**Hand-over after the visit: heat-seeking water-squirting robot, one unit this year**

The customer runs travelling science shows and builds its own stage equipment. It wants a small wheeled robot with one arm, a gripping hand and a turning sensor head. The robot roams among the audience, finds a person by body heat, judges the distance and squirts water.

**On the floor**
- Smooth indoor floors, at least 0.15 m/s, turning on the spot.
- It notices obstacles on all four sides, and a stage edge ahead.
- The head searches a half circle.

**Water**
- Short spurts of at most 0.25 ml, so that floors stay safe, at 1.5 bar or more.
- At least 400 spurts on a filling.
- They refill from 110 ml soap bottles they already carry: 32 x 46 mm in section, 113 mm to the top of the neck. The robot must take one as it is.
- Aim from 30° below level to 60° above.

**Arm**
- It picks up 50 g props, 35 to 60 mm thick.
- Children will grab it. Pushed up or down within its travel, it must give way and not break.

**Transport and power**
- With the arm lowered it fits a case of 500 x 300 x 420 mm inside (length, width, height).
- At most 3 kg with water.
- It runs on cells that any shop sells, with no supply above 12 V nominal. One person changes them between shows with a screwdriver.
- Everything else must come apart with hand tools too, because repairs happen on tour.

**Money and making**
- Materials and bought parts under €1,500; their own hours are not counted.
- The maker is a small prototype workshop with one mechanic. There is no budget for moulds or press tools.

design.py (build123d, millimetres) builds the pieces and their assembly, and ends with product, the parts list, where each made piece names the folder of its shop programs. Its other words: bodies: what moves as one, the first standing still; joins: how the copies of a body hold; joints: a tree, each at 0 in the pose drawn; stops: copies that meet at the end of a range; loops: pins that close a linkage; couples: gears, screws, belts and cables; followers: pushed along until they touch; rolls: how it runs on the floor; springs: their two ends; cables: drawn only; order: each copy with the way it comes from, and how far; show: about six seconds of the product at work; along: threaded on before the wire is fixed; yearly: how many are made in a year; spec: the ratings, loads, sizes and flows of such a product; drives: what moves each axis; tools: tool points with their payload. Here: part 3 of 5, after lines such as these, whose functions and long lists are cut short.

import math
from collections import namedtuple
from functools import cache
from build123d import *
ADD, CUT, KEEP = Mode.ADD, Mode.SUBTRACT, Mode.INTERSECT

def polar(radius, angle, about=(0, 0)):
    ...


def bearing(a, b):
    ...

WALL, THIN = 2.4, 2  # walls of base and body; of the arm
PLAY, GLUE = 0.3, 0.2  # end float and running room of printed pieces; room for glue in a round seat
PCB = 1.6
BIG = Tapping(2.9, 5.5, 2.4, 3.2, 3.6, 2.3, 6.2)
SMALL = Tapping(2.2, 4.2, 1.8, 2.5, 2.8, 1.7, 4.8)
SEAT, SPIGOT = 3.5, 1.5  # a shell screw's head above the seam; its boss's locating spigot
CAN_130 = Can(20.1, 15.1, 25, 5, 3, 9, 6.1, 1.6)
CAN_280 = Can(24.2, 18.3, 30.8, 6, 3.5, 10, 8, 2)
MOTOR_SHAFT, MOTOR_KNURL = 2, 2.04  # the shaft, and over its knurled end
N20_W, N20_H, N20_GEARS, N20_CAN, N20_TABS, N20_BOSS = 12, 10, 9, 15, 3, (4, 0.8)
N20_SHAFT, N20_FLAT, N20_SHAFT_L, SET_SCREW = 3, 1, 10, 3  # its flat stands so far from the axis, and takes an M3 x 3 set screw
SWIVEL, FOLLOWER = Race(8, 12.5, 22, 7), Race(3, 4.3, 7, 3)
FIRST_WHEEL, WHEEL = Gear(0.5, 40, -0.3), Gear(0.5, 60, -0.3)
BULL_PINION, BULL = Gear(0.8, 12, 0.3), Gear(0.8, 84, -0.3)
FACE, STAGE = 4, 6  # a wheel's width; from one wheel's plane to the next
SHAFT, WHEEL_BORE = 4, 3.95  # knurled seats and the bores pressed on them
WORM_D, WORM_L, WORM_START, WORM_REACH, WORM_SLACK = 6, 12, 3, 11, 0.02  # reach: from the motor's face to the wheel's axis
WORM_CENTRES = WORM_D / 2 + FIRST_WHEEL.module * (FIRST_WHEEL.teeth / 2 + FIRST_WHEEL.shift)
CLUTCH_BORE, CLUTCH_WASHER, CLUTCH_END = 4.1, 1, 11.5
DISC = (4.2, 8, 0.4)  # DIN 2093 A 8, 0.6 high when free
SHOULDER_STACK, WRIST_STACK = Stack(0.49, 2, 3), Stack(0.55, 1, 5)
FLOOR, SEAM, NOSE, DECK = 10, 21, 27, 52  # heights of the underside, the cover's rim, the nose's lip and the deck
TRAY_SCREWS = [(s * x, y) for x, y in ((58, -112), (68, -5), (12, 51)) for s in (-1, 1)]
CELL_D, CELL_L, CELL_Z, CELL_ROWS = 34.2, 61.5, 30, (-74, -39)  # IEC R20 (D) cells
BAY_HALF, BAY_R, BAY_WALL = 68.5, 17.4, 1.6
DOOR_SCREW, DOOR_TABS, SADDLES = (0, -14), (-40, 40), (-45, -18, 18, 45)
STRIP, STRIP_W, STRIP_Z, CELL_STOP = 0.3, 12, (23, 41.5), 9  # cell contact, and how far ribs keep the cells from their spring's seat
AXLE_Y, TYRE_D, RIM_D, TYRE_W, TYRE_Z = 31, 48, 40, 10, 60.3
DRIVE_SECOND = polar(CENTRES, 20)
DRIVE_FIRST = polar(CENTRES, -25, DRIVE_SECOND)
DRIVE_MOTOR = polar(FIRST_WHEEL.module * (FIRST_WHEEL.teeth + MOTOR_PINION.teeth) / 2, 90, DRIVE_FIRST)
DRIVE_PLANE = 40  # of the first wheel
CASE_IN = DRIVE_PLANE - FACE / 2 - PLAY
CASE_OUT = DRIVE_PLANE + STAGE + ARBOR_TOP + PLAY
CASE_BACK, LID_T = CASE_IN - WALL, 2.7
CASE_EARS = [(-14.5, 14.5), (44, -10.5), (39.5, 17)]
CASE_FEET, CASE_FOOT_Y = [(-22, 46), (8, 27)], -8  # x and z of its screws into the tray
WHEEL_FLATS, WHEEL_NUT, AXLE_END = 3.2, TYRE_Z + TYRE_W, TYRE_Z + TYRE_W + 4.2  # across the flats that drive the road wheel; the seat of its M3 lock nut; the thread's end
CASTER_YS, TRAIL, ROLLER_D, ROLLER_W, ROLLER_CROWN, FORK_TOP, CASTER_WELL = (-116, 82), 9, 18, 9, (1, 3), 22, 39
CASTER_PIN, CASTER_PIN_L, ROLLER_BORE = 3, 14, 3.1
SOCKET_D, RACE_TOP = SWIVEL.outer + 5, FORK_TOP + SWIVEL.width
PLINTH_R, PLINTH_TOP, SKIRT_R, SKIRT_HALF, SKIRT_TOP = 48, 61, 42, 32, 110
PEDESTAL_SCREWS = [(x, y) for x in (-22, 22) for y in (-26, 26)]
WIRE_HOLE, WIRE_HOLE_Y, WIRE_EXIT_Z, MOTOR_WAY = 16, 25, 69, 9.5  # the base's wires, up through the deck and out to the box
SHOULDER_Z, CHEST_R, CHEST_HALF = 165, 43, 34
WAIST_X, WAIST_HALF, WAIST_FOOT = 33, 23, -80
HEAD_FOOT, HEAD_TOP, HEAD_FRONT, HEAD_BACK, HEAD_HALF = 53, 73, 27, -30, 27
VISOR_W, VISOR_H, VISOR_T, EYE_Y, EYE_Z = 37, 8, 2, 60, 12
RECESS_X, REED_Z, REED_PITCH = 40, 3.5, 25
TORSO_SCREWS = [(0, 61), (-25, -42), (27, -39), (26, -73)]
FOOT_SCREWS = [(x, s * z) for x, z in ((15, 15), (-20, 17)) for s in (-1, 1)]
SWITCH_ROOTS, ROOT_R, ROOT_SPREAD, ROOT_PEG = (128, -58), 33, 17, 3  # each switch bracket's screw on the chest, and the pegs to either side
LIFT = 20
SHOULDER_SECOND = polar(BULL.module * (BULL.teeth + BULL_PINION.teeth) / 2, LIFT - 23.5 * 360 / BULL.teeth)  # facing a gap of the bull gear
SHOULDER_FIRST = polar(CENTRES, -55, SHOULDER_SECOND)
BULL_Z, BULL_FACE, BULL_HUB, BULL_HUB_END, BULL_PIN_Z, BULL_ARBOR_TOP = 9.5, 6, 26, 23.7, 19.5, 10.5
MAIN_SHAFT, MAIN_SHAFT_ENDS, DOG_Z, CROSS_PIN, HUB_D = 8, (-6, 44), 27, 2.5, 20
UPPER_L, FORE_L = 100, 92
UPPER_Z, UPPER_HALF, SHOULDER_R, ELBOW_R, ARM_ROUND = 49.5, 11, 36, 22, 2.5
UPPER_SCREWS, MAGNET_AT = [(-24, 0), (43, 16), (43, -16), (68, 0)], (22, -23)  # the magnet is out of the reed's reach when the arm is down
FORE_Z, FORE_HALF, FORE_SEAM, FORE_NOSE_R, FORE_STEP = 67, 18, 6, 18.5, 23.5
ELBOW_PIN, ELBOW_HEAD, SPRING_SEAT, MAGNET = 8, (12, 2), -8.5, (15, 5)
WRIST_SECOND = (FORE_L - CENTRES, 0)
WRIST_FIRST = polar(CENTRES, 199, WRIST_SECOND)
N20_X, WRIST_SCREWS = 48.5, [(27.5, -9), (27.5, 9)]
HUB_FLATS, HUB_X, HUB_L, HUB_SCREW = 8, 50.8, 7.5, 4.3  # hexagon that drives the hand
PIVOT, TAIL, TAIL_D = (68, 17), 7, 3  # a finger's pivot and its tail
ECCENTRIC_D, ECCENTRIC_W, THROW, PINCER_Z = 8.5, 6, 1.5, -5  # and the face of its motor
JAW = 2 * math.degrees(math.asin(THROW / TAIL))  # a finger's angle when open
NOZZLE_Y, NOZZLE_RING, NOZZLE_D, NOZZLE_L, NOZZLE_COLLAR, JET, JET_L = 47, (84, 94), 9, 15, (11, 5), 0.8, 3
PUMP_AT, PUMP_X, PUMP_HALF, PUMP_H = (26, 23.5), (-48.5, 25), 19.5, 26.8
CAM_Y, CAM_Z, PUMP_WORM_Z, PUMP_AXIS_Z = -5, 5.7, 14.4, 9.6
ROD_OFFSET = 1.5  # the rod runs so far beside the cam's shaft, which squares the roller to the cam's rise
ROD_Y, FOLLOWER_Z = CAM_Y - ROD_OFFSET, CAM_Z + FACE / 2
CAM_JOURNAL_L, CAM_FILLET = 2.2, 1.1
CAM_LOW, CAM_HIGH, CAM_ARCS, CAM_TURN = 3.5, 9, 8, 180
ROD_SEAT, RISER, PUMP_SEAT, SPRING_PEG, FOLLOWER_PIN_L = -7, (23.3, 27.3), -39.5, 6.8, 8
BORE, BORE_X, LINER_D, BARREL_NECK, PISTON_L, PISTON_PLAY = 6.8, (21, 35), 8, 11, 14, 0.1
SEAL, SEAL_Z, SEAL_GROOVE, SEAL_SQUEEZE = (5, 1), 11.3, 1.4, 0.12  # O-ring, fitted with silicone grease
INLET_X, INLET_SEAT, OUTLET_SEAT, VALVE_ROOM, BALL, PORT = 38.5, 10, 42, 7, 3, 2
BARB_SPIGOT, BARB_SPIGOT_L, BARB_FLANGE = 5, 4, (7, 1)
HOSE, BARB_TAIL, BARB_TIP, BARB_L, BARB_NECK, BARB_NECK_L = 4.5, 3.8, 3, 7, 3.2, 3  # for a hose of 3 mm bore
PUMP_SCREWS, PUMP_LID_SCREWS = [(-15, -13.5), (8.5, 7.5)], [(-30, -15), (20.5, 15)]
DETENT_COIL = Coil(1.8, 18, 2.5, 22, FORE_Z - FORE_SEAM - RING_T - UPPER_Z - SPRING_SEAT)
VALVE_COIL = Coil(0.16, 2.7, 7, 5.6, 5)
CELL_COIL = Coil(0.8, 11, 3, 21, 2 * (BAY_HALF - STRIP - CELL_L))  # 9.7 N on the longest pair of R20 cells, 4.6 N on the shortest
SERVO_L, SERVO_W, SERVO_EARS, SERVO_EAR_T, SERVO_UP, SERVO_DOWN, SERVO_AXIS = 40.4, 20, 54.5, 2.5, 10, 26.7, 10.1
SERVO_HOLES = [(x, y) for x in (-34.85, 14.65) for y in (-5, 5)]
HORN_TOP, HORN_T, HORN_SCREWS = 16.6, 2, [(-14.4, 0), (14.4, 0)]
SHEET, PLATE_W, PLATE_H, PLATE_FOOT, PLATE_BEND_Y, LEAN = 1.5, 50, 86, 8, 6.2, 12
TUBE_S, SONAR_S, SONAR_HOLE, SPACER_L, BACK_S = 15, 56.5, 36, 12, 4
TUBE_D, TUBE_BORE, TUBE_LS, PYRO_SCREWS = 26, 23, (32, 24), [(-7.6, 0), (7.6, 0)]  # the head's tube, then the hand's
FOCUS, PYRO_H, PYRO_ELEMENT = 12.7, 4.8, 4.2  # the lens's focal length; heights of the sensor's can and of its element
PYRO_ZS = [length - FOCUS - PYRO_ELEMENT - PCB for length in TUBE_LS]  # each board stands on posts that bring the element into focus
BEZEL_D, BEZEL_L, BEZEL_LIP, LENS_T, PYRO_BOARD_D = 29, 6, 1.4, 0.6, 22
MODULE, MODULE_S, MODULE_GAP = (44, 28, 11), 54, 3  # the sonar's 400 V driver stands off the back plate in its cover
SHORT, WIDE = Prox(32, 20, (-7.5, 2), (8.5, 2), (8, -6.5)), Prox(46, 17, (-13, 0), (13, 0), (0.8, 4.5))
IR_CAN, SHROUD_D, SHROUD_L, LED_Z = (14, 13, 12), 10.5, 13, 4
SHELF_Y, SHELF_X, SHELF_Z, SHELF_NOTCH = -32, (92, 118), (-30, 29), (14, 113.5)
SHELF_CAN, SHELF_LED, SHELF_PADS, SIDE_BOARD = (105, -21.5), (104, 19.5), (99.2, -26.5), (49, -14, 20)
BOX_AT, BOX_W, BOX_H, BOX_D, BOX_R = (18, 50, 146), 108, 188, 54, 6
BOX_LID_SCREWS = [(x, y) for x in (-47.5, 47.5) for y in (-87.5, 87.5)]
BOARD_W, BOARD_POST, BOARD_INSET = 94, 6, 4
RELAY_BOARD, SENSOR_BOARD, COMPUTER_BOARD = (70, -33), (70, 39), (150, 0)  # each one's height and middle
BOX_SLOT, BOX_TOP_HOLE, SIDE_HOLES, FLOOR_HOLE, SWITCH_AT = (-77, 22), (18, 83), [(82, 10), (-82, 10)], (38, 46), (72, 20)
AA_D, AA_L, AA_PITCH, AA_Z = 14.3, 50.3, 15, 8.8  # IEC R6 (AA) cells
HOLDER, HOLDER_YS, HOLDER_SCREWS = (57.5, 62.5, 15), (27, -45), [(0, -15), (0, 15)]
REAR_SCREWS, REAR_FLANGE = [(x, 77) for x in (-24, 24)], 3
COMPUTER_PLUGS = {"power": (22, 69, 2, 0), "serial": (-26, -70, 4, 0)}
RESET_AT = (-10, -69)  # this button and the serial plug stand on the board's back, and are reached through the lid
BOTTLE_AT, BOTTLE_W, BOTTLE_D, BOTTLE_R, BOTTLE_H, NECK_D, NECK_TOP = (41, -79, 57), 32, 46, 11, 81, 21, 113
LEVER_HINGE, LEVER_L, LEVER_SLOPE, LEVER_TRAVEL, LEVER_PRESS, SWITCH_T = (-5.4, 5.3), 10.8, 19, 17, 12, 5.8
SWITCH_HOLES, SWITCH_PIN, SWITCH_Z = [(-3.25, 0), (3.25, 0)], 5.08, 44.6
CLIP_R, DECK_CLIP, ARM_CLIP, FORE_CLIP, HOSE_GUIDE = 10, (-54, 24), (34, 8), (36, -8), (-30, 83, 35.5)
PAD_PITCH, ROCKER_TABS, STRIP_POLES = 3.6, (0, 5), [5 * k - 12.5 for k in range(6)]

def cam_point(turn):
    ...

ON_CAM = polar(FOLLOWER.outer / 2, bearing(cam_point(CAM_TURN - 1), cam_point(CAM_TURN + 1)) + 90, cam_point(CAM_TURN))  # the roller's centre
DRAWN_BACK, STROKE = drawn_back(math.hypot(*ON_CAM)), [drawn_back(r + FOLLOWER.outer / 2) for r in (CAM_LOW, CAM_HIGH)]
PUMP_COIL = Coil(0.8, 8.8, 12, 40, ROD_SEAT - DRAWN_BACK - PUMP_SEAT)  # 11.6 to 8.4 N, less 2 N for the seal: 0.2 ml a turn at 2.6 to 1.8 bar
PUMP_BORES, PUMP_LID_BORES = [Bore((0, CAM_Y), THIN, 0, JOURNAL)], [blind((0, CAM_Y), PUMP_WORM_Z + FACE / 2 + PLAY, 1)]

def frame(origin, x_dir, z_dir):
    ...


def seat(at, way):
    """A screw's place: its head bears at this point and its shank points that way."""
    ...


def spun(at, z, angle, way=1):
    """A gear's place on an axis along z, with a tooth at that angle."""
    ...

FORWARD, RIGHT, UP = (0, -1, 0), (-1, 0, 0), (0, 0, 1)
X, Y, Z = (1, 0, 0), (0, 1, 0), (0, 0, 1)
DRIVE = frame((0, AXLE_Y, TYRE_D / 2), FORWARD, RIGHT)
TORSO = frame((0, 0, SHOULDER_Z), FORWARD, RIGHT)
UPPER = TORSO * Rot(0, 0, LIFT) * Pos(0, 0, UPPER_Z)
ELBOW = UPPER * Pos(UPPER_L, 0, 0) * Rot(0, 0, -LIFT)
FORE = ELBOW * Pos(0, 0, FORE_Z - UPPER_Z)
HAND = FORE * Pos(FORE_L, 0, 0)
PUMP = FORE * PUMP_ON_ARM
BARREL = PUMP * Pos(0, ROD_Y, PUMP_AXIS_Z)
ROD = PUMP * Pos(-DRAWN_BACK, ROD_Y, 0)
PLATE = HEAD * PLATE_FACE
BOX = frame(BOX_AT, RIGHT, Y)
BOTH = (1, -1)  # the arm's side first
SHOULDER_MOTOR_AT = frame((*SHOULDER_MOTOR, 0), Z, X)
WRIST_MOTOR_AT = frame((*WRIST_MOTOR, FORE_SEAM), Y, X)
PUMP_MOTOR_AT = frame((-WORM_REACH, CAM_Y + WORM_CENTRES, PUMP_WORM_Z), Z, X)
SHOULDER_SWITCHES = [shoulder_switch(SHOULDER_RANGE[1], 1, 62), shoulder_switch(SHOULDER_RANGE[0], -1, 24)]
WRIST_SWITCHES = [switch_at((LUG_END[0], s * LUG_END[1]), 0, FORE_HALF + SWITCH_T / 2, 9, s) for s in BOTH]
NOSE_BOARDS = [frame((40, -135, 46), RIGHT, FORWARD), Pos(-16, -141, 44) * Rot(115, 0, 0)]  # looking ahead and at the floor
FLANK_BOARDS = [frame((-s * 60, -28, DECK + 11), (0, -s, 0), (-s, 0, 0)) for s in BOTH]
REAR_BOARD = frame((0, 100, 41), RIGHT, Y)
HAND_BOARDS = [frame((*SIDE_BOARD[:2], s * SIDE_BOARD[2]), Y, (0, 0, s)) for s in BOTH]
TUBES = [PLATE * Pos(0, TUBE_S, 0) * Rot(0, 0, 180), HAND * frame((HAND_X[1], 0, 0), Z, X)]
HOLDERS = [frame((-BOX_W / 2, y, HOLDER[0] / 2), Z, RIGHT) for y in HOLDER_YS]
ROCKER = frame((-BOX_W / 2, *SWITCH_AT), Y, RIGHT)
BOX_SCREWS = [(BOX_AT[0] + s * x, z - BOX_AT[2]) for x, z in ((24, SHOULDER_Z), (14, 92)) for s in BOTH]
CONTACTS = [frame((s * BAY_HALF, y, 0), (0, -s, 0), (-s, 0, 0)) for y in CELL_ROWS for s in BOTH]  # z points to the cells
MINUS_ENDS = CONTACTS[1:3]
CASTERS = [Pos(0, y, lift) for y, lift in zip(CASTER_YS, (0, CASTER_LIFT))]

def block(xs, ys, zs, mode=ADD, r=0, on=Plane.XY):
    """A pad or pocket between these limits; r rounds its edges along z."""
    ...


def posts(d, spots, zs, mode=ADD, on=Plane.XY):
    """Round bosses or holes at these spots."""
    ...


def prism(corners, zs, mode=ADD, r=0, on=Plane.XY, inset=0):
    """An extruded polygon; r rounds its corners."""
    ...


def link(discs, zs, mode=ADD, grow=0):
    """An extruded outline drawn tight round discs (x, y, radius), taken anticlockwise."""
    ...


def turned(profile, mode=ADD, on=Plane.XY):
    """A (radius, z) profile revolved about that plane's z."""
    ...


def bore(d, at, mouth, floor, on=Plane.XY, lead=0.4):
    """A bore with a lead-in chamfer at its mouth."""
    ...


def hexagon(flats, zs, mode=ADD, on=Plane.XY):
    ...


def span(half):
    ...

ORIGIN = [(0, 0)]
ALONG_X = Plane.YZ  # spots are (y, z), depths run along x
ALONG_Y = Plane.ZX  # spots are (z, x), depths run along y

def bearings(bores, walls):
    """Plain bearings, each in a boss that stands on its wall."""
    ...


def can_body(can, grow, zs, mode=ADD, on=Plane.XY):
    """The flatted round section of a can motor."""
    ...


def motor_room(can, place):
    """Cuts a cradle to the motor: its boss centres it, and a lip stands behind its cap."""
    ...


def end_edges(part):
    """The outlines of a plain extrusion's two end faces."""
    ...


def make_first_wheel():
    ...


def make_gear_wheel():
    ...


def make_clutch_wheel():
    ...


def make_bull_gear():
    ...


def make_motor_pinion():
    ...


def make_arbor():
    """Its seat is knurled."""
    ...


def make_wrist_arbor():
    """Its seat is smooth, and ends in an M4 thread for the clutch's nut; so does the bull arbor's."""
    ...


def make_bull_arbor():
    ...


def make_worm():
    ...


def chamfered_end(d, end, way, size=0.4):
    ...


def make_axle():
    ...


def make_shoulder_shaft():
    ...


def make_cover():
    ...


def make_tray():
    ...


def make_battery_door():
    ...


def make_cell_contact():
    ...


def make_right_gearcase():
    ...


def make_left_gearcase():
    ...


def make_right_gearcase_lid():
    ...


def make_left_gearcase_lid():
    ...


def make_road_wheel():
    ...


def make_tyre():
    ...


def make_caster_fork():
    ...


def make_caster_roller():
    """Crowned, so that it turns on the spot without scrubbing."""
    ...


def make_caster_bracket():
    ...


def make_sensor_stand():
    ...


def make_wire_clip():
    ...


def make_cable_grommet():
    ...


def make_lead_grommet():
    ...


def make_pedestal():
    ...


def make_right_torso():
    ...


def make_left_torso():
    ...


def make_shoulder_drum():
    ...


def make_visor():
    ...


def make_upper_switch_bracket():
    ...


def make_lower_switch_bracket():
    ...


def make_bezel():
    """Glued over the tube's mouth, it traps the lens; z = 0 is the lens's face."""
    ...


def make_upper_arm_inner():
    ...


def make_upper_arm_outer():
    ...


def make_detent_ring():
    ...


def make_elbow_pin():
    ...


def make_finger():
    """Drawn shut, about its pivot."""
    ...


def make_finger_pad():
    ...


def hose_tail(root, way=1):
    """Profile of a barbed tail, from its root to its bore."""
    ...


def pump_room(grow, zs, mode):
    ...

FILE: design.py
def make_pump_case():
    motor_x, motor_y, wall = -WORM_REACH, CAM_Y + WORM_CENTRES, (PUMP_X[1] - THIN, PUMP_X[1])
    with BuildPart() as case:
        block(PUMP_X, span(PUMP_HALF), (0, PUMP_H), r=4)
        pump_room(0, (THIN, PUMP_H), CUT)
        cradle = (CAM_Y + 3.9, PUMP_HALF - 1)
        block((motor_x - 6, motor_x), cradle, (THIN, PUMP_WORM_Z))
        block((motor_x, motor_x + 2), (motor_y - 5.5, cradle[1]), (THIN, PUMP_WORM_Z))
        block((motor_x - CAN_280.body - 1.5, motor_x - 22), cradle, (THIN, PUMP_WORM_Z))
        motor_room(CAN_280, PUMP_MOTOR_AT)
        block((PUMP_X[0] + 1, PUMP_SEAT), (ROD_Y - 4.4, ROD_Y + 4.4), (THIN, FOLLOWER_Z + 5))
        posts(SPRING_PEG, [(ROD_Y, FOLLOWER_Z)], (PUMP_SEAT, PUMP_SEAT + 8), on=ALONG_X)
        bearings(PUMP_BORES, [0])
        posts(BARREL_NECK + 0.2, [(ROD_Y, PUMP_AXIS_Z)], wall, CUT, ALONG_X)  # saddle of the barrel
        block(wall, (ROD_Y - BARREL_NECK / 2 - 0.1, ROD_Y + BARREL_NECK / 2 + 0.1), (PUMP_AXIS_Z, PUMP_H), CUT)
        posts(6, PUMP_LID_SCREWS, (THIN, PUMP_H))
        for spot in PUMP_LID_SCREWS:
            bore(SMALL.pilot, spot, PUMP_H, PUMP_H - 7, lead=0.3)
        posts(SMALL.clear, PUMP_SCREWS, (0, THIN), CUT)
        block((PUMP_X[0], PUMP_X[0] + THIN), (motor_y - 1.2, motor_y + 1.2), (4, PUMP_H), CUT)  # for the motor's wires
    return case.part


def make_pump_lid():
    motor_x, motor_y, wall = -WORM_REACH, CAM_Y + WORM_CENTRES, (PUMP_X[1] - THIN, PUMP_X[1])
    with BuildPart() as lid:
        block(PUMP_X, span(PUMP_HALF), (PUMP_H, PUMP_H + THIN), r=4)
        chamfer(lid.faces().sort_by(Axis.Z)[-1].edges(), 0.8)
        with BuildPart(mode=Mode.PRIVATE) as lip:  # locates the lid, and with it the cam's upper bearing
            pump_room(-0.05, (PUMP_H - 1.5, PUMP_H), ADD)
            pump_room(-1.3, (PUMP_H - 1.5, PUMP_H), CUT)
            posts(9, PUMP_LID_SCREWS, (PUMP_H - 1.5, PUMP_H), CUT)
        add(lip.part)
        for x in (motor_x - 6, motor_x - 24):  # ribs that hold the motor down
            block((x, x + 2), (motor_y - 7.8, motor_y + 7.8), (PUMP_WORM_Z + 9.5, PUMP_H))
        motor_room(CAN_280, PUMP_MOTOR_AT)
        block(wall, (ROD_Y - BARREL_NECK / 2 + 0.1, ROD_Y + BARREL_NECK / 2 - 0.1), (PUMP_AXIS_Z + 4, PUMP_H))
        posts(BARREL_NECK + 0.2, [(ROD_Y, PUMP_AXIS_Z)], wall, CUT, ALONG_X)
        bearings(PUMP_LID_BORES, [PUMP_H])
        posts(SMALL.clear, PUMP_LID_SCREWS, (PUMP_H, PUMP_H + THIN), CUT)
    return lid.part


def cam_arcs():
    """The snail as arcs through three points each; it rises clockwise from its step on +x."""
    return [[cam_point(360 * (k + part) / CAM_ARCS) for part in (0, 0.5, 1)] for k in range(CAM_ARCS)]


def make_pump_cam():
    arcs = cam_arcs()
    with BuildPart() as cam:
        with BuildSketch() as snail:
            with BuildLine():
                for arc in arcs:
                    ThreePointArc(*arc)
                Line(arcs[-1][-1], arcs[0][0])
            make_face()
            fillet(snail.vertices().sort_by_distance(arcs[0][0])[0], CAM_FILLET)
            Circle(WHEEL_BORE / 2, mode=CUT)
        extrude(amount=FACE, dir=Z)
    return cam.part


def make_push_rod():
    """The roller's pin stands at x = 0, held above and below; the slot runs on the cam's shaft; the riser carries the piston."""
    low, high, bridge = THIN + PLAY, CAM_Z - 0.4, (CAM_Z + FACE + 0.2, PUMP_WORM_Z - FACE / 2 - 0.4)
    with BuildPart() as rod:
        block((ROD_SEAT, 4), span(3.2), (low, high))
        block((3, RISER[1]), (ROD_OFFSET - 5.2, ROD_OFFSET + 5.2), (low, high), r=1)
        block((ROD_SEAT, -FOLLOWER.outer / 2 - 0.6), span(4.4), (low, bridge[1]))
        link([(ROD_SEAT + 3, 0, 3), (0, 0, 3)], bridge)
        posts(FOLLOWER.inner, ORIGIN, (high, bridge[0]))
        posts(FOLLOWER.outer, ORIGIN, (FOLLOWER_Z - FOLLOWER.width / 2, FOLLOWER_Z + FOLLOWER.width / 2 + 0.1), CUT)
        bore(FOLLOWER.bore + 0.1, (0, 0), bridge[1], bridge[1] - FOLLOWER_PIN_L - 0.4, lead=0.3)
        posts(SPRING_PEG, [(0, FOLLOWER_Z)], (ROD_SEAT - 5, ROD_SEAT), on=ALONG_X)
        block(span(3.7), (high - 1, PUMP_AXIS_Z + 4), RISER, r=1, on=ALONG_X)
        bore(SHAFT - 0.1, (0, PUMP_AXIS_Z), RISER[1], RISER[0], ALONG_X, 0.3)
        link([(STROKE[0] - 0.15, ROD_OFFSET, SHAFT / 2 + 0.15), (STROKE[1] + 0.15, ROD_OFFSET, SHAFT / 2 + 0.15)], (low, high), CUT)
    return rod.part


def make_piston():
    """Its knurled spigot is pressed into the rod up to the shoulder at z = 0."""
    r, floor, spigot = (BORE - PISTON_PLAY) / 2, BORE / 2 - SEAL[1] + SEAL_SQUEEZE, RISER[0] - RISER[1]
    near, far = SEAL_Z - SEAL_GROOVE / 2, SEAL_Z + SEAL_GROOVE / 2
    with BuildPart() as piston:
        turned(chamfered_end(SHAFT, spigot, -1)[::-1] + [(SHAFT / 2, 0), (r, 0), (r, near), (floor, near), (floor, far), (r, far)] + chamfered_end(2 * r, PISTON_L, 1, 0.6))
    return piston.part


def make_pump_liner():
    """Reamed smooth for the piston's seal, which goes in at z = 0."""
    length = BORE_X[1] - BORE_X[0]
    with BuildPart() as liner:
        posts(LINER_D, ORIGIN, (0, length))
        bore(BORE, (0, 0), 0, length, lead=0.3)
    return liner.part


def make_pump_barrel():
    neck, inner, outer = BARREL_NECK / 2, PUMP_X[1] - THIN - 0.1, PUMP_X[1] + 0.1
    outlet_end, inlet_end, room = OUTLET_SEAT + VALVE_ROOM + BARB_SPIGOT_L, INLET_SEAT + BARB_SPIGOT_L, BALL + 1
    inlet = [(0, INLET_X)]
    with BuildPart() as barrel:
        turned([(0, BORE_X[0]), (7.3, BORE_X[0]), (7.3, inner), (neck, inner), (neck, outer), (7.3, outer), (7.3, outer + 2), (6.5, outer + 2), (6.5, OUTLET_SEAT), (4.5, OUTLET_SEAT + 2), (4.5, outlet_end), (0, outlet_end)], on=ALONG_X)
        block(span(7.5), span(7.5), (BORE_X[0], inner), r=1, on=ALONG_X)  # square flange that keeps it from turning
        posts(9, inlet, (0, inlet_end), on=ALONG_Y)
        bore(LINER_D + GLUE, (0, 0), *BORE_X, ALONG_X)
        posts(PORT, ORIGIN, (BORE_X[1], OUTLET_SEAT), CUT, ALONG_X)
        posts(room, ORIGIN, (OUTLET_SEAT, outlet_end), CUT, ALONG_X)
        bore(BARB_SPIGOT + 0.1, (0, 0), outlet_end, outlet_end - BARB_SPIGOT_L, ALONG_X, lead=0.3)
        posts(PORT - 0.2, inlet, (0, inlet_end), CUT, ALONG_Y)
        posts(room, inlet, (INLET_SEAT - VALVE_ROOM, inlet_end), CUT, ALONG_Y)
        bore(BARB_SPIGOT + 0.1, inlet[0], inlet_end, INLET_SEAT, ALONG_Y, lead=0.3)
    return barrel.part


def make_hose_barb():
    """The edge of its bore at z = 0 is the inlet valve's seat."""
    r, (flange, thick) = BARB_SPIGOT / 2, BARB_FLANGE
    with BuildPart() as barb:
        turned([(PORT / 2, 0), (r - 0.3, 0), (r, 0.3), (r, BARB_SPIGOT_L), (flange / 2, BARB_SPIGOT_L), (flange / 2, BARB_SPIGOT_L + thick)] + hose_tail(BARB_SPIGOT_L + thick))
    return barb.part


def coil(spring):
    with BuildPart() as tube:
        posts(spring.outer, ORIGIN, (0, spring.fitted))
        posts(spring.outer - 2 * spring.wire, ORIGIN, (0, spring.fitted), CUT)
    return tube.part


def make_detent_spring():
    return coil(DETENT_COIL)


def make_pump_spring():
    return coil(PUMP_COIL)


def make_cell_spring():
    return coil(CELL_COIL)


def make_valve_spring():
    return coil(VALVE_COIL)


# ---------------------------------------------------------------- computer box and boards
def board_holes(board, middle=0):
    return [(sx * (BOARD_W / 2 - BOARD_INSET), middle + sy * (board[0] / 2 - BOARD_INSET)) for sx in BOTH for sy in BOTH]


FLOOR_POSTS = board_holes(RELAY_BOARD, RELAY_BOARD[1]) + board_holes(SENSOR_BOARD, SENSOR_BOARD[1])
LID_POSTS = board_holes(COMPUTER_BOARD, COMPUTER_BOARD[1])


def make_box():
    left, right, bottom = -BOX_W / 2, BOX_W / 2, -BOX_H / 2
    with BuildPart() as box:
        block(span(BOX_W / 2), span(BOX_H / 2), (0, BOX_D), r=BOX_R)
        fillet(box.faces().sort_by(Axis.Z)[0].edges(), 3)
        block(span(BOX_W / 2 - THIN), span(BOX_H / 2 - THIN), (THIN, BOX_D), CUT, r=BOX_R - THIN)
        for x, y in BOX_LID_SCREWS:
            block((x - 4.6, x + 4.6), (y - 4.6, y + 4.6), (BOX_D - 14, BOX_D), r=4)
            bore(BIG.pilot, (x, y), BOX_D, BOX_D - 9, lead=0.3)
        posts(6.5, FLOOR_POSTS, (THIN, THIN + BOARD_POST))
        posts(SMALL.pilot, FLOOR_POSTS, (1, THIN + BOARD_POST), CUT)
        posts(7, BOX_SCREWS[:2], (CHEST_R - BOX_AT[1], 0))
        posts(7, BOX_SCREWS[2:], (SKIRT_R - BOX_AT[1], 0))
        posts(BIG.clear, BOX_SCREWS, (-10, THIN), CUT)
        for spot in ((y - BOX_AT[1], BOX_AT[0] - x) for x, y in REAR_SCREWS):  # the rear caster is screwed on from below
            posts(7, [spot], (bottom + 1, bottom + 9), on=ALONG_Y)
            bore(BIG.pilot, spot, bottom, bottom + 8, ALONG_Y, 0.3)
        for place in HOLDERS:
            posts(6, HOLDER_SCREWS, (-THIN - 3, -1), on=Plane(place))
            posts(SMALL.pilot, HOLDER_SCREWS, (-THIN - 3, 0), CUT, Plane(place))
        block(span(6.75), span(4.25), (-THIN, 0), CUT, on=Plane(ROCKER))  # cut-out of a 15 x 10.5 rocker switch
        for d, spot in ((WIRE_HOLE - 1, (BOX_AT[0], WIRE_EXIT_Z - BOX_AT[2])), (12, BOX_TOP_HOLE)):  # the wires' holes have broken edges
            bore(d, spot, 0, THIN, lead=0.8)
        for spot in SIDE_HOLES:
            bore(11, spot, left, left + THIN, ALONG_X, 0.8)
        bore(6, FLOOR_HOLE[::-1], bottom, bottom + THIN, ALONG_Y, 0.8)
        block((BOX_SLOT[0] - 10, BOX_SLOT[0] + 10), (BOX_SLOT[1] - 15, BOX_SLOT[1] + 15), (right - THIN, right), CUT, r=4, on=ALONG_X)
    return box.part


def make_box_lid():
    with BuildPart() as lid:
        block(span(BOX_W / 2), span(BOX_H / 2), (0, WALL), r=BOX_R)
        chamfer(lid.faces().sort_by(Axis.Z)[-1].edges(), 0.8)
        for s in BOTH:  # ribs that locate it
            block((s * (BOX_W / 2 - THIN - 0.2), s * (BOX_W / 2 - THIN - 1.8)), span(BOX_H / 2 - 14), (-3, 0))
            block(span(BOX_W / 2 - 14), (s * (BOX_H / 2 - THIN - 0.2), s * (BOX_H / 2 - THIN - 1.8)), (-3, 0))
        posts(6.5, LID_POSTS, (-BOARD_POST, 0))
        posts(SMALL.pilot, LID_POSTS, (-BOARD_POST, 1), CUT)
        posts(BIG.clear, BOX_LID_SCREWS, (0, WALL), CUT)
        x, y, *_ = COMPUTER_PLUGS["serial"]
        block((-x - 7.5, -x + 7.5), (y - 4.5, y + 4.5), (0, WALL), CUT, r=1)
        bore(4.5, (-RESET_AT[0], RESET_AT[1]), WALL, 0, lead=0.8)
        for k in range(-3, 4):  # vents above the regulators
            block((8 * k - 1.2, 8 * k + 1.2), (64, 82), (0, WALL), CUT, r=1)
    return lid.part


def box_board(board):
    with BuildPart() as pcb:
        block(span(BOARD_W / 2), span(board[0] / 2), (0, PCB))
        posts(SMALL.clear, board_holes(board), (0, PCB), CUT)
    return pcb.part


def make_relay_board():
    return box_board(RELAY_BOARD)


def make_sensor_board():
    return box_board(SENSOR_BOARD)


def make_computer_board():
    return box_board(COMPUTER_BOARD)


def proximity_board(board):
    with BuildPart() as pcb:
        block(span(board.length / 2), span(board.width / 2), (0, PCB))
    return pcb.part


def make_short_proximity_board():
    return proximity_board(SHORT)


def make_wide_proximity_board():
    return proximity_board(WIDE)


def shelf_outline():
    """A U round the lower finger."""
    (back, front), (inner, outer), (notch, bridge) = SHELF_X, SHELF_Z, SHELF_NOTCH
    return [(back, -outer), (front, -outer), (front, -inner), (back, -inner), (back, notch), (bridge - 1, notch), (bridge, notch - 1), (bridge, 1 - notch), (bridge - 1, -notch), (back, -notch)]


def make_shelf_board():
    with BuildPart() as pcb:
        prism(shelf_outline(), (0, PCB))
    return pcb.part

def make_pyro_board():
    with BuildPart() as pcb:
        posts(PYRO_BOARD_D, ORIGIN, (0, PCB))
        posts(2.4, PYRO_SCREWS, (0, PCB), CUT)
    return pcb.part


def make_led_shroud():
    """Keeps the LED's light from its own receiver."""
    with BuildPart() as shroud:
        block(span(SHROUD_D / 2), span(SHROUD_D / 2), (0, 4), r=2)
        posts(SHROUD_D - 0.2, ORIGIN, (4, SHROUD_L))
        chamfer(shroud.faces().sort_by(Axis.Z)[-1].edges(), 0.5)
        bore(6.2, (0, 0), 0, LED_Z + 1)
        posts(5.1, ORIGIN, (0, SHROUD_L), CUT)
    return shroud.part


# ---------------------------------------------------------------- bought parts
def pan_screw(d, head, high, length, point):
    with BuildPart() as screw:
        turned([(0, -length), (point[0], -length), (d / 2, point[1] - length), (d / 2, 0), (head / 2, 0), (head / 2, high / 2), (0.32 * head, high), (0, high)])
        for angle in (0, 90):
            block(span(0.25 * head), span(0.06 * head), (high / 2, high), CUT, on=Plane(Rot(0, 0, angle)))
    return screw.part


@cache
def make_tapping_screw(size, length):
    return pan_screw(size.d, size.head, size.high, length, (0.1 * size.d, 0.8 * size.d))


@cache
def make_machine_screw(d, length):
    head, high = {3: (5.6, 2.4), 4: (8, 3.1)}[d]
    return pan_screw(d, head, high, length, (0.38 * d, 0.12 * d))


def make_ring(inside, outside, high):
    """A washer, magnet or lens."""
    with BuildPart() as ring:
        posts(outside, ORIGIN, (0, high))
        if inside:
            posts(inside, ORIGIN, (0, high), CUT)
    return ring.part


def make_inner_race(race):
    return make_ring(race.bore, race.inner, race.width)


def make_outer_race(race):
    with BuildPart() as ring:
        posts(race.outer, ORIGIN, (0, race.width))
        chamfer(end_edges(ring), 0.3)
        posts(race.inner + 0.1, ORIGIN, (0, race.width), CUT)
    return ring.part


def make_set_screw():
    with BuildPart() as screw:
        turned(chamfered_end(SET_SCREW, -SET_SCREW, -1, 0.35)[::-1] + [(SET_SCREW / 2, 0), (0, 0)])
        hexagon(1.5, (-1.2, 0), CUT)
    return screw.part


def make_nut(d, flats, high, rim):
    """A lock nut; its rim holds the nylon ring."""
    with BuildPart() as nut:
        hexagon(flats, (0, high))
        posts(flats - 0.4, ORIGIN, (high, high + rim))
        posts(d, ORIGIN, (0, high + rim), CUT)
    return nut.part


def make_disc_spring(high):
    inside, outside, thick = DISC
    with BuildPart() as disc:
        turned([(outside / 2, 0), (outside / 2, thick), (inside / 2, high), (inside / 2, high - thick)])
    return disc.part


def make_dowel(d, length):
    with BuildPart() as dowel:
        posts(d, ORIGIN, (0, length))
        chamfer(end_edges(dowel), d / 10)
    return dowel.part


def make_o_ring(inside, cord):
    with BuildPart() as ring:
        Torus((inside + cord) / 2, cord / 2)
    return ring.part


def make_ball():
    with BuildPart() as ball:
        Sphere(BALL / 2)
    return ball.part


def make_can_motor(can):
    with BuildPart() as motor:
        can_body(can, 0, (can.cap - can.body, 0))
        fillet(motor.faces().sort_by(Axis.Z)[-1].edges(), 0.9)
        can_body(can, -0.5, (-can.body, can.cap - can.body))
        posts(can.boss, ORIGIN, (-can.body - can.tabs / 2, can.boss_h))
        posts(MOTOR_SHAFT + 0.04, ORIGIN, (-can.boss_h - 1, can.boss_h), CUT)
        for s in BOTH:  # terminals
            block((s * can.d / 3 - 0.2, s * can.d / 3 + 0.2), span(1), (-can.body - can.tabs, -can.body))
    return motor.part


def make_motor_shaft(can):
    with BuildPart() as shaft:
        posts(MOTOR_SHAFT, ORIGIN, (-can.boss_h - 0.9, can.shaft))
        posts(MOTOR_KNURL, ORIGIN, (can.boss_h + 1, can.shaft))
        chamfer(shaft.faces().sort_by(Axis.Z)[-1].edges(), 0.2)
    return shaft.part


def make_gear_motor():
    back = -N20_GEARS - N20_CAN
    with BuildPart() as motor:
        posts(N20_W, ORIGIN, (back, -N20_GEARS))
        block(span(N20_W), span(N20_H / 2), (back, 0), KEEP)
        block(span(N20_W / 2), span(N20_H / 2), (-N20_GEARS, 0))
        for s in BOTH:  # terminals
            block((s * 3.5 - 0.15, s * 3.5 + 0.15), span(0.75), (back - N20_TABS, back))
        posts(N20_BOSS[0], ORIGIN, (0, N20_BOSS[1]))
        posts(N20_SHAFT + 0.06, ORIGIN, (-3, N20_BOSS[1]), CUT)
    return motor.part


def make_gear_motor_shaft():
    with BuildPart() as shaft:
        turned([(0, -2.9), (N20_SHAFT / 2, -2.9)] + chamfered_end(N20_SHAFT, N20_SHAFT_L, 1, 0.2))
        block(span(N20_SHAFT), (N20_FLAT, N20_SHAFT), (N20_BOSS[1] + 0.2, N20_SHAFT_L), CUT)
    return shaft.part


def make_servo_case():
    middle = SERVO_AXIS - SERVO_L / 2
    with BuildPart() as case:
        block((SERVO_AXIS - SERVO_L, SERVO_AXIS), span(SERVO_W / 2), (-SERVO_DOWN, SERVO_UP), r=1)
        block((middle - SERVO_EARS / 2, middle + SERVO_EARS / 2), span(SERVO_W / 2), (0, SERVO_EAR_T), r=1.6)
        posts(4.4, SERVO_HOLES, (0, SERVO_EAR_T), CUT)
        posts(13, ORIGIN, (SERVO_UP, SERVO_UP + 1.6))
        posts(10, [(-8, 0)], (SERVO_UP, SERVO_UP + 1.6))
        posts(6.1, ORIGIN, (SERVO_UP - 0.4, SERVO_UP + 1.6), CUT)
    return case.part


def make_servo_horn():
    """The splined output with its two-armed horn and screw."""
    with BuildPart() as horn:
        posts(5.9, ORIGIN, (SERVO_UP - 0.4, HORN_TOP))
        posts(8.3, ORIGIN, (SERVO_UP + 2.1, HORN_TOP))
        for s in BOTH:
            link([(0, 0, 3.6), (s * 16.5, 0, 2.5)], (HORN_TOP - HORN_T, HORN_TOP))
        posts(SMALL.pilot, HORN_SCREWS, (HORN_TOP - HORN_T, HORN_TOP), CUT)  # two of its holes, which the plate's screws bite into
        posts(5.4, ORIGIN, (HORN_TOP, HORN_TOP + 1.5))
    return horn.part


def make_switch_case():
    with BuildPart() as case:
        block(span(6.4), (-1.5, 5), (0, SWITCH_T), r=0.4)
        posts(2, SWITCH_HOLES, (0, SWITCH_T), CUT)
        posts(1.4, [LEVER_HINGE], (0, SWITCH_T))  # ears of the lever's hinge
        posts(1.5, [LEVER_HINGE], (1.2, SWITCH_T - 1.2), CUT)
        posts(0.7, [LEVER_HINGE], (0, SWITCH_T), CUT)
        for x in (-SWITCH_PIN, 0, SWITCH_PIN):  # terminals
            block((x - 0.25, x + 0.25), (-5, -1.5), (2.3, 3.5))
    return case.part


def make_switch_lever():
    on = Plane(Pos(*LEVER_HINGE, SWITCH_T / 2) * Rot(0, 0, LEVER_SLOPE))
    with BuildPart() as lever:
        posts(1.2, ORIGIN, span(1.6), on=on)
        posts(0.6, ORIGIN, span(SWITCH_T / 2 - 0.2), on=on)
        block((0, LEVER_L), span(0.15), span(1.6), on=on)
    return lever.part


def make_reed_switch():
    holes = [(s * REED_PITCH / 2, 2) for s in BOTH]
    with BuildPart() as switch:
        block(span(16.5), (-8, -1.5), (0, 6.5), r=1)
        block(span(16.5), (-8, 5.5), (0, 2), r=1)
        posts(SMALL.clear, holes, (0, 2), CUT)
    return switch.part


def make_rocker_switch():
    with BuildPart() as switch:
        block(span(7.5), span(5.25), (0, 1.5), r=1)
        block(span(6.6), span(4.1), (-10.5, 0))
        for s in BOTH:  # snap wedges
            prism([(-THIN, s * 6.55), (-THIN, s * 7.2), (-6.5, s * 6.55)], span(1.8), on=ALONG_Y)
        for x in ROCKER_TABS:
            block((x - 0.4, x + 0.4), span(1.4), (-16.5, -10.5))
        prism([(1.5, -5.5), (1.5, 5.5), (3, 5.5), (3.6, 0), (7, -5.5)], span(3.3), on=ALONG_Y)
    return switch.part


def make_cell(d, length, pip, pip_h):
    with BuildPart() as cell:
        posts(d, ORIGIN, (0, length - pip_h))
        chamfer(end_edges(cell), 0.45)
        posts(pip, ORIGIN, (0, length))
    return cell.part


AA_YS = [(k - 1.5) * AA_PITCH for k in range(4)]


def make_aa_holder():
    length, width, high = HOLDER
    with BuildPart() as holder:
        block(span(length / 2), span(width / 2), (0, high), r=2)
        posts(AA_D + 0.4, [(y, AA_Z) for y in AA_YS], span(length / 2 - 1.6), CUT, ALONG_X)
        block(span(length / 2 - 1.6), span(width / 2), (AA_Z + 2.9, high), CUT)
        block(span(8), span(width / 2 - 1.4), (1.4, high), CUT)
        posts(SMALL.clear, HOLDER_SCREWS, (0, 1.4), CUT)
        posts(2.4, [(y, AA_Z) for y in AA_YS], span(length / 2), CUT, ALONG_X)
    return holder.part


def make_aa_contacts():
    """Riveted contacts at both ends of each cell."""
    end, spots = HOLDER[0] / 2, [(y, AA_Z) for y in AA_YS]
    with BuildPart() as contacts:
        for s in BOTH:
            posts(4.5, spots, (s * end, s * (end + 0.5)), on=ALONG_X)
            posts(2.4, spots, (s * (end - 1.6), s * end), on=ALONG_X)
            posts(6, spots, (s * AA_L / 2, s * (end - 1.6)), on=ALONG_X)
    return contacts.part


def make_ir_receiver():
    with BuildPart() as can:
        block(span(IR_CAN[0] / 2), span(IR_CAN[1] / 2), (0, IR_CAN[2]), r=0.8)
        posts(7, ORIGIN, (IR_CAN[2] - 1.5, IR_CAN[2]), CUT)  # window
    return can.part


def make_led():
    with BuildPart() as led:
        posts(5, ORIGIN, (0, 8.6))
        fillet(led.faces().sort_by(Axis.Z)[-1].edges(), 2.4)
        posts(5.8, ORIGIN, (0, 1))
        block(span(1.5), span(0.25), (-4, 0))
    return led.part


def make_pyro_sensor():
    with BuildPart() as can:
        turned([(0, 0), (4.6, 0), (4.6, 0.5), (4.1, 0.5), (4.1, PYRO_H), (0, PYRO_H)])
        block(span(2), span(1.5), (PYRO_H - 0.3, PYRO_H), CUT)  # window
    return can.part


def make_sonar():
    with BuildPart() as sonar:
        face = SONAR_HOLE / 2 - 0.2
        turned([(0, -6), (19, -6), (21.4, -2), (21.4, 0), (face, 0), (face, 2.4), (face - 1, 2.4), (face - 1, 1.8), (0, 2.6)])
    return sonar.part


def make_sonar_module():
    with BuildPart() as module:
        block(span(MODULE[0] / 2), span(MODULE[1] / 2), (0, PCB))
        for x in (-16, -5):  # its two chips
            block((x, x + 7), span(10), (PCB, 5.5))
        block((8, 18), span(5), (PCB, MODULE[2]), r=1)  # and its transformer
    return module.part


def make_connector_block():
    with BuildPart() as strip:
        block(span(15.5), span(5), (0, 7), r=0.8)
        posts(2.6, [(x, 0) for x in STRIP_POLES], (5, 7), CUT)
    return strip.part


def bottle_body(inset, mode):
    with BuildSketch(Plane.XY.offset(BOTTLE_H)) as shoulder:
        RectangleRounded(BOTTLE_W - 2 * inset, BOTTLE_D - 2 * inset, BOTTLE_R - inset)
    with BuildSketch(Plane.XY.offset(BOTTLE_H + 11)) as neck:
        RectangleRounded(NECK_D + 0.6 - 2 * inset, NECK_D + 0.6 - 2 * inset, NECK_D / 2 + 0.1 - inset)
    extrude(shoulder.sketch, inset - BOTTLE_H, Z, mode=mode)
    loft([shoulder.sketch, neck.sketch], mode=mode)
    posts(NECK_D - 2 * inset, ORIGIN, (BOTTLE_H + 10, NECK_TOP), mode)


def make_bottle():
    with BuildPart() as bottle:
        bottle_body(0, ADD)
        block((49, 66), span(3.5), (-BOTTLE_D / 2 - 0.6, 0), r=1, on=ALONG_Y)  # raised panel on its front
        bottle_body(0.9, CUT)
    return bottle.part


def make_bottle_cap():
    """The cap, with its lid hanging open on a strap."""
    lid = (14, BOTTLE_D / 2 + 3, 84)
    with BuildPart() as cap:
        turned([(NECK_D / 2, NECK_TOP - 18), (12, NECK_TOP - 18), (12, NECK_TOP + 1), (11, NECK_TOP + 2), (HOSE / 2 + 0.3, NECK_TOP + 2), (HOSE / 2 + 0.3, NECK_TOP), (NECK_D / 2, NECK_TOP)])
        for z in (NECK_TOP - 18, NECK_TOP - 14):  # beads round its foot
            turned([(11.5, z), (12.7, z), (12.7, z + 1.4), (11.5, z + 1.4)])
        posts(1.2, [(6, 0)], (NECK_TOP, NECK_TOP + 2), CUT)  # vent
        prism([(10.8, NECK_TOP - 6), (10.8, NECK_TOP - 4.5), (lid[1] + 1.2, NECK_TOP - 10), (lid[1] + 1.2, lid[2]), (lid[1], lid[2]), (lid[1], NECK_TOP - 11)], (0, 5), on=ALONG_X)
        posts(23, [(lid[2], lid[0])], (lid[1], lid[1] + 4), on=ALONG_Y)
    return cap.part


# ---------------------------------------------------------------- places
def meshing(wheel, gear, pinion, z, way):
    """Places of a wheel at z that shows a gap to the next arbor, and of that arbor, a stage nearer the motor."""
    return spun(wheel, z, bearing(wheel, pinion) + 180 / gear.teeth, way), spun(pinion, z - way * STAGE, bearing(pinion, wheel), way)


def train(base, output, gear, second, first, z, way):
    """Output wheel, second arbor, its wheel and first arbor, for a first wheel at z."""
    places = (*meshing(output, gear, second, z + 2 * way * STAGE, way), *meshing(second, WHEEL, first, z + way * STAGE, way))
    return [base * place for place in places]


def worm_on(motor, toward):
    """A worm on its motor, with its groove facing the wheel's tooth."""
    return Plane((motor * Pos(0, 0, WORM_START)).position, x_dir=toward, z_dir=Plane(motor).z_dir).location


def outward(side):
    return Rot(90 - 90 * side, 0, 0)


def packet(stack):
    return stack.high + (stack.nested - 1) * DISC[2]


def discs(clutch, stack):
    """Places of a clutch's disc springs; every other packet is turned over."""
    return [clutch * Pos(0, 0, DISC_Z + k * packet(stack) + n * DISC[2] + k % 2 * stack.high) * Rot(k % 2 * 180, 0, 0) for k in range(stack.series) for n in range(stack.nested)]


def driven(base, spots, z, way):
    """Screws along z at these spots."""
    return [base * seat((*spot, z), (0, 0, way)) for spot in spots]


WHEEL_TRAINS = [train(DRIVE, (0, 0), WHEEL, DRIVE_SECOND, DRIVE_FIRST, s * DRIVE_PLANE, s) for s in BOTH]
SHOULDER_TRAIN = train(TORSO, (0, 0), BULL, SHOULDER_SECOND, SHOULDER_FIRST, 0, 1)
WRIST_TRAIN = train(FORE, (FORE_L, 0), WHEEL, WRIST_SECOND, WRIST_FIRST, FORE_SEAM, -1)
CLUTCHES = [train[1] * outward(-1) for train in (SHOULDER_TRAIN, WRIST_TRAIN)]  # z points to the nut
DISC_Z = FACE / 2 + CLUTCH_WASHER
SHOULDER_SHAFT = TORSO * Rot(0, 0, LIFT)
WHEEL_MOTORS = [DRIVE * spun(DRIVE_MOTOR, s * CASE_BACK, 0, s) for s in BOTH]
BIG_MOTORS, SMALL_MOTOR = WHEEL_MOTORS + [TORSO * SHOULDER_MOTOR_AT, PUMP * PUMP_MOTOR_AT], FORE * WRIST_MOTOR_AT
WORMS = [TORSO * worm_on(SHOULDER_MOTOR_AT, Y), FORE * worm_on(WRIST_MOTOR_AT, (0, -1, 0)), PUMP * worm_on(PUMP_MOTOR_AT, (0, -1, 0))]
FIRST_WHEELS = [*(DRIVE * spun(DRIVE_FIRST, s * DRIVE_PLANE, 90 + 180 / FIRST_WHEEL.teeth, s) for s in BOTH), TORSO * spun(SHOULDER_FIRST, 0, -90),
                FORE * spun(WRIST_FIRST, FORE_SEAM, 90, -1), PUMP * spun((0, CAM_Y), PUMP_WORM_Z, 90, -1)]
LIMITS = [TORSO * place for place in SHOULDER_SWITCHES] + [FORE * place for place in WRIST_SWITCHES]
FINGERS = [HAND * outward(s) * Pos(*PIVOT, 0) * Rot(0, 0, JAW) for s in BOTH]
SLIDER = HAND * Pos(PIVOT[0] + THROW, 0, 0)
ROLL_MOTOR, PINCER_MOTOR = HAND * frame((N20_X, 0, 0), Y, X), HAND * Pos(PIVOT[0], 0, PINCER_Z)
GEAR_SHAFTS = [ROLL_MOTOR, PINCER_MOTOR * Rot(0, 0, -90)]  # y points out of the flat
SET_SCREWS = [place * seat((0, N20_FLAT + SET_SCREW, z), (0, -1, 0)) for place, z in zip(GEAR_SHAFTS, (HUB_X - N20_X + HUB_SCREW, -PINCER_Z))]
CAM = PUMP * spun((0, CAM_Y), CAM_Z + FACE, bearing((0, 0), (-DRAWN_BACK, -ROD_OFFSET)) + bearing((0, 0), ON_CAM), -1)
PISTON = ROD * frame((RISER[1], 0, PUMP_AXIS_Z), Y, X)
NOZZLE = HAND * frame((NOZZLE_RING[1] + NOZZLE_COLLAR[1], NOZZLE_Y, 0), Y, X)
BALL_OFF = math.sqrt(BALL**2 - PORT**2) / 2  # a ball's centre from its seat
VALVES = [BARREL * frame((INLET_X, INLET_SEAT, 0), X, (0, -1, 0)), BARREL * frame((OUTLET_SEAT, 0, 0), Y, X)]  # z is the way the water goes
BARBS = [VALVES[0] * outward(-1), VALVES[1] * Pos(0, 0, VALVE_ROOM)]
REED = TORSO * frame((RECESS_X, 0, REED_Z), (0, 0, -1), X)
VISOR = TORSO * frame((HEAD_FRONT - VISOR_T - 0.5, EYE_Y, 0), (0, 0, -1), X)
EYES = [VISOR * Pos(s * EYE_Z, 0, -4) for s in BOTH]
BASE_BOARDS = [(place, WIDE) for place in NOSE_BOARDS] + [(place, SHORT) for place in FLANK_BOARDS + [REAR_BOARD]]
PROX_BOARDS = BASE_BOARDS + [(HAND * place, SHORT) for place in HAND_BOARDS]
CANS = [place * Pos(*board.can, PCB) for place, board in PROX_BOARDS] + [HAND * frame((SHELF_CAN[0], SHELF_Y + PCB + IR_CAN[1] / 2, SHELF_CAN[1]), Z, X)]
SHROUDS = [place * Pos(*board.led, PCB) for place, board in PROX_BOARDS] + [HAND * frame((SHELF_LED[0], SHELF_Y + PCB + SHROUD_D / 2, SHELF_LED[1]), Z, X)]
TUBE_MOUTHS = [place * Pos(0, 0, length) for place, length in zip(TUBES, TUBE_LS)]
PYROS = [place * Pos(0, 0, z) for place, z in zip(TUBES, PYRO_ZS)]
SONAR_COVER = PLATE * Pos(0, MODULE_S, -2 * SHEET - SPACER_L) * outward(-1)
RELAY_AT, SENSOR_AT = (BOX * Pos(0, board[1], THIN + BOARD_POST) for board in (RELAY_BOARD, SENSOR_BOARD))
COMPUTER_AT = BOX * Pos(0, COMPUTER_BOARD[1], BOX_D - BOARD_POST) * Rot(0, 180, 0)
CLIPS = [frame((*DECK_CLIP, DECK), RIGHT, Y), UPPER * frame((*ARM_CLIP, UPPER_HALF), Y, X), FORE * frame((*FORE_CLIP, -FORE_HALF), X, Y)]
D_CELLS = [frame((s * (BAY_HALF - STRIP - k * CELL_L), y, CELL_Z), UP, (s, 0, 0)) for s, y in zip(BOTH, CELL_ROWS) for k in (2, 1)]
AA_CELLS = [BOX * place * frame((-way * AA_L / 2, y, AA_Z), Y, (way, 0, 0)) for place in HOLDERS for y, way in zip(AA_YS, BOTH * 2)]

if __name__ == "__main__":
    gear_wheel, first_wheel, plain_arbor, worm = make_gear_wheel(), make_first_wheel(), make_arbor(), make_worm()
    pinion, axle, road_wheel, tyre, fork, roller = make_motor_pinion(), make_axle(), make_road_wheel(), make_tyre(), make_caster_fork(), make_caster_roller()
    big_motor, big_shaft, gear_motor, gear_shaft, set_screw = make_can_motor(CAN_280), make_motor_shaft(CAN_280), make_gear_motor(), make_gear_motor_shaft(), make_set_screw()
    cell_spring, finger, pad, barb, valve_spring, ball = make_cell_spring(), make_finger(), make_finger_pad(), make_hose_barb(), make_valve_spring(), make_ball()
    short_board, wide_board, pyro_board, shroud, receiver, led = make_short_proximity_board(), make_wide_proximity_board(), make_pyro_board(), make_led_shroud(), make_ir_receiver(), make_led()
    contact, stand, bezel, pyro, switch_case, switch_lever = make_cell_contact(), make_sensor_stand(), make_bezel(), make_pyro_sensor(), make_switch_case(), make_switch_lever()
    clip, d_cell, aa_cell, holder, rivets = make_wire_clip(), make_cell(CELL_D, CELL_L, 9.5, 1.5), make_cell(AA_D, AA_L, 5.1, 1.2), make_aa_holder(), make_aa_contacts()
    grommet, lead_grommet, inner_race, outer_race = make_cable_grommet(), make_lead_grommet(), make_inner_race(SWIVEL), make_outer_race(SWIVEL)
    big, clutch_wheel, lock_washer, servo_washer = make_tapping_screw(BIG, 9.5), make_clutch_wheel(), make_ring(4.1, 7.6, 0.9), make_ring(3.2, 7, 0.5)
    small, small_short = (make_tapping_screw(SMALL, length) for length in (9.5, 6.5))
    m4, m3, washer, wide_washer = make_machine_screw(4, 10), make_machine_screw(3, 20), make_ring(4.3, 9, 0.8), make_ring(4.3, 12, 1)
    m4_nut, m3_nut, shoulder_disc, wrist_disc = make_nut(4, 7, 3.2, 1.8), make_nut(3, 5.5, 2.4, 1.6), make_disc_spring(SHOULDER_STACK.high), make_disc_spring(WRIST_STACK.high)
    caster_washer, lens, caster_pin, finger_pin = make_ring(3.7, 11, 0.8), make_ring(0, TUBE_D - 0.6, LENS_T), make_dowel(CASTER_PIN, CASTER_PIN_L), make_dowel(3, 20)
    assembly = Compound(children=[
        Location() * make_tray(),  # Tray-1
        Location() * make_cover(),  # Cover-1
        Location() * make_battery_door(),  # Battery door-1
        *[place * contact for place in CONTACTS],  # Cell contact
        *[place * Pos(0, CELL_Z, STRIP) * cell_spring for place in MINUS_ENDS],  # Cell spring
        *[place * d_cell for place in D_CELLS],  # D cell
        seat((*DOOR_SCREW, FLOOR), UP) * big,  # Door screw-1
        *[place * big for place in driven(Location(), TRAY_SCREWS, SEAM - WALL, 1)],  # Tray screw
        DRIVE * make_right_gearcase(),  # Right gearcase-1
        DRIVE * make_left_gearcase(),  # Left gearcase-1
        DRIVE * make_right_gearcase_lid(),  # Right gearcase lid-1
        DRIVE * make_left_gearcase_lid(),  # Left gearcase lid-1
        *[place * small for s in BOTH for place in driven(DRIVE, CASE_EARS, s * (CASE_OUT + LID_T), -s)],  # Gearcase screw
        *[DRIVE * seat((x, CASE_FOOT_Y + 3.5, s * z), (0, -1, 0)) * big for s in BOTH for x, z in CASE_FEET],  # Drive screw
        *[DRIVE * outward(s) * axle for s in BOTH],  # Axle
        *[DRIVE * outward(s) * Pos(0, 0, TYRE_Z) * road_wheel for s in BOTH],  # Road wheel
        *[DRIVE * outward(s) * Pos(0, 0, TYRE_Z) * tyre for s in BOTH],  # Tyre
        *[DRIVE * outward(s) * Pos(0, 0, WHEEL_NUT) * m3_nut for s in BOTH],  # Wheel nut
        *[place * gear_wheel for place in [*WHEEL_TRAINS[0][::2], *WHEEL_TRAINS[1][::2], WRIST_TRAIN[0]]],  # Gear wheel
        *[place * plain_arbor for place in [*WHEEL_TRAINS[0][1::2], *WHEEL_TRAINS[1][1::2], SHOULDER_TRAIN[3], WRIST_TRAIN[3]]],  # Arbor
        WRIST_TRAIN[1] * make_wrist_arbor(),  # Wrist arbor-1
        *[place * clutch_wheel for place in (SHOULDER_TRAIN[2], WRIST_TRAIN[2])],  # Clutch wheel
        *[place * Pos(0, 0, z) * wide_washer for place in CLUTCHES for z in (-DISC_Z, FACE / 2)],  # Clutch washer
        *[place * shoulder_disc for place in discs(CLUTCHES[0], SHOULDER_STACK)],  # Shoulder disc spring
        *[place * wrist_disc for place in discs(CLUTCHES[1], WRIST_STACK)],  # Wrist disc spring
        *[place * Pos(0, 0, DISC_Z + stack.series * packet(stack)) * m4_nut for place, stack in zip(CLUTCHES, (SHOULDER_STACK, WRIST_STACK))],  # Clutch nut
        *[place * first_wheel for place in FIRST_WHEELS],  # First wheel
        *[DRIVE * spun(DRIVE_MOTOR, s * (CASE_IN + PLAY), -90, s) * pinion for s in BOTH],  # Motor pinion
        *[place * worm for place in WORMS],  # Worm
        *[place * big_motor for place in BIG_MOTORS],  # Large motor
        *[place * big_shaft for place in BIG_MOTORS],  # Large motor shaft
        SMALL_MOTOR * make_can_motor(CAN_130),  # Small motor-1
        SMALL_MOTOR * make_motor_shaft(CAN_130),  # Small motor shaft-1
        Location() * make_caster_bracket(),  # Caster bracket-1
        *[place * fork for place in CASTERS],  # Caster fork
        *[place * frame((-ROLLER_W / 2, TRAIL, ROLLER_D / 2), Y, X) * roller for place in CASTERS],  # Caster roller
        *[place * frame((-CASTER_PIN_L / 2, TRAIL, ROLLER_D / 2), Y, X) * caster_pin for place in CASTERS],  # Caster pin
        *[place * Pos(0, 0, FORK_TOP) * outer_race for place in CASTERS],  # Swivel outer ring
        *[place * Pos(0, 0, FORK_TOP) * inner_race for place in CASTERS],  # Swivel inner ring
        *[place * Pos(0, 0, RACE_TOP) * caster_washer for place in CASTERS],  # Caster washer
        *[place * Pos(0, 0, RACE_TOP + 0.8) * big for place in CASTERS],  # Caster screw
        Location() * make_pedestal(),  # Pedestal-1
        *[place * make_tapping_screw(BIG, 13) for place in driven(Location(), PEDESTAL_SCREWS, DECK - WALL, 1)],  # Pedestal screw
        TORSO * make_right_torso(),  # Right torso-1
        TORSO * make_left_torso(),  # Left torso-1
        *[place * big for place in driven(TORSO, TORSO_SCREWS, -SEAT, 1)],  # Torso screw
        *[TORSO * seat((x, WAIST_FOOT - WALL, z), Y) * big for x, z in FOOT_SCREWS],  # Waist screw
        TORSO * outward(-1) * Pos(0, 0, CHEST_HALF) * make_shoulder_drum(),  # Shoulder drum-1
        TORSO * seat((0, 0, -CHEST_HALF - WALL), Z) * big,  # Drum screw-1
        VISOR * make_visor(),  # Visor-1
        *[place * led for place in EYES],  # Eye LED
        REED * make_reed_switch(),  # Reed switch-1
        *[place * small_short for place in driven(REED, [(s * REED_PITCH / 2, 2) for s in BOTH], 2, -1)],  # Reed screw
        TORSO * make_upper_switch_bracket(),  # Upper switch bracket-1
        TORSO * make_lower_switch_bracket(),  # Lower switch bracket-1
        *[place * small_short for place in driven(TORSO, [polar(ROOT_R, root) for root in SWITCH_ROOTS], CHEST_HALF + 1.6, -1)],  # Switch bracket screw
        *[place * switch_case for place in LIMITS],  # Limit switch
        *[place * switch_lever for place in LIMITS],  # Limit lever
        SHOULDER_TRAIN[1] * make_bull_arbor(),  # Bull arbor-1
        SHOULDER_SHAFT * make_bull_gear(),  # Bull gear-1
        SHOULDER_SHAFT * make_shoulder_shaft(),  # Shoulder shaft-1
        SHOULDER_SHAFT * frame((-12, 0, BULL_PIN_Z), Y, X) * make_dowel(CROSS_PIN, 24),  # Gear pin-1
        SHOULDER_SHAFT * frame((-8, 0, DOG_Z), Y, X) * make_dowel(CROSS_PIN, 16),  # Dog pin-1
        UPPER * make_upper_arm_inner(),  # Upper arm inner-1
        UPPER * make_upper_arm_outer(),  # Upper arm outer-1
        *[place * big for place in driven(UPPER, UPPER_SCREWS, SEAT, -1)],  # Upper arm screw
        UPPER * Pos(0, 0, -2) * washer,  # Shoulder washer-1
        *[place * lock_washer for place in (UPPER * Pos(0, 0, -1.2), ELBOW * Pos(0, 0, -UPPER_HALF - 1.9))],  # Lock washer
        UPPER * Pos(0, 0, -0.3) * m4,  # Shoulder screw-1
        UPPER * Pos(*MAGNET_AT, -UPPER_HALF) * make_ring(0, *MAGNET),  # Magnet-1
        ELBOW * Pos(0, 0, SPRING_SEAT) * make_detent_spring(),  # Detent spring-1
        FORE * Pos(0, 0, -FORE_SEAM) * make_detent_ring(),  # Detent ring-1
        FORE * make_elbow_pin(),  # Elbow pin-1
        ELBOW * Pos(0, 0, -UPPER_HALF - 1) * wide_washer,  # Elbow washer-1
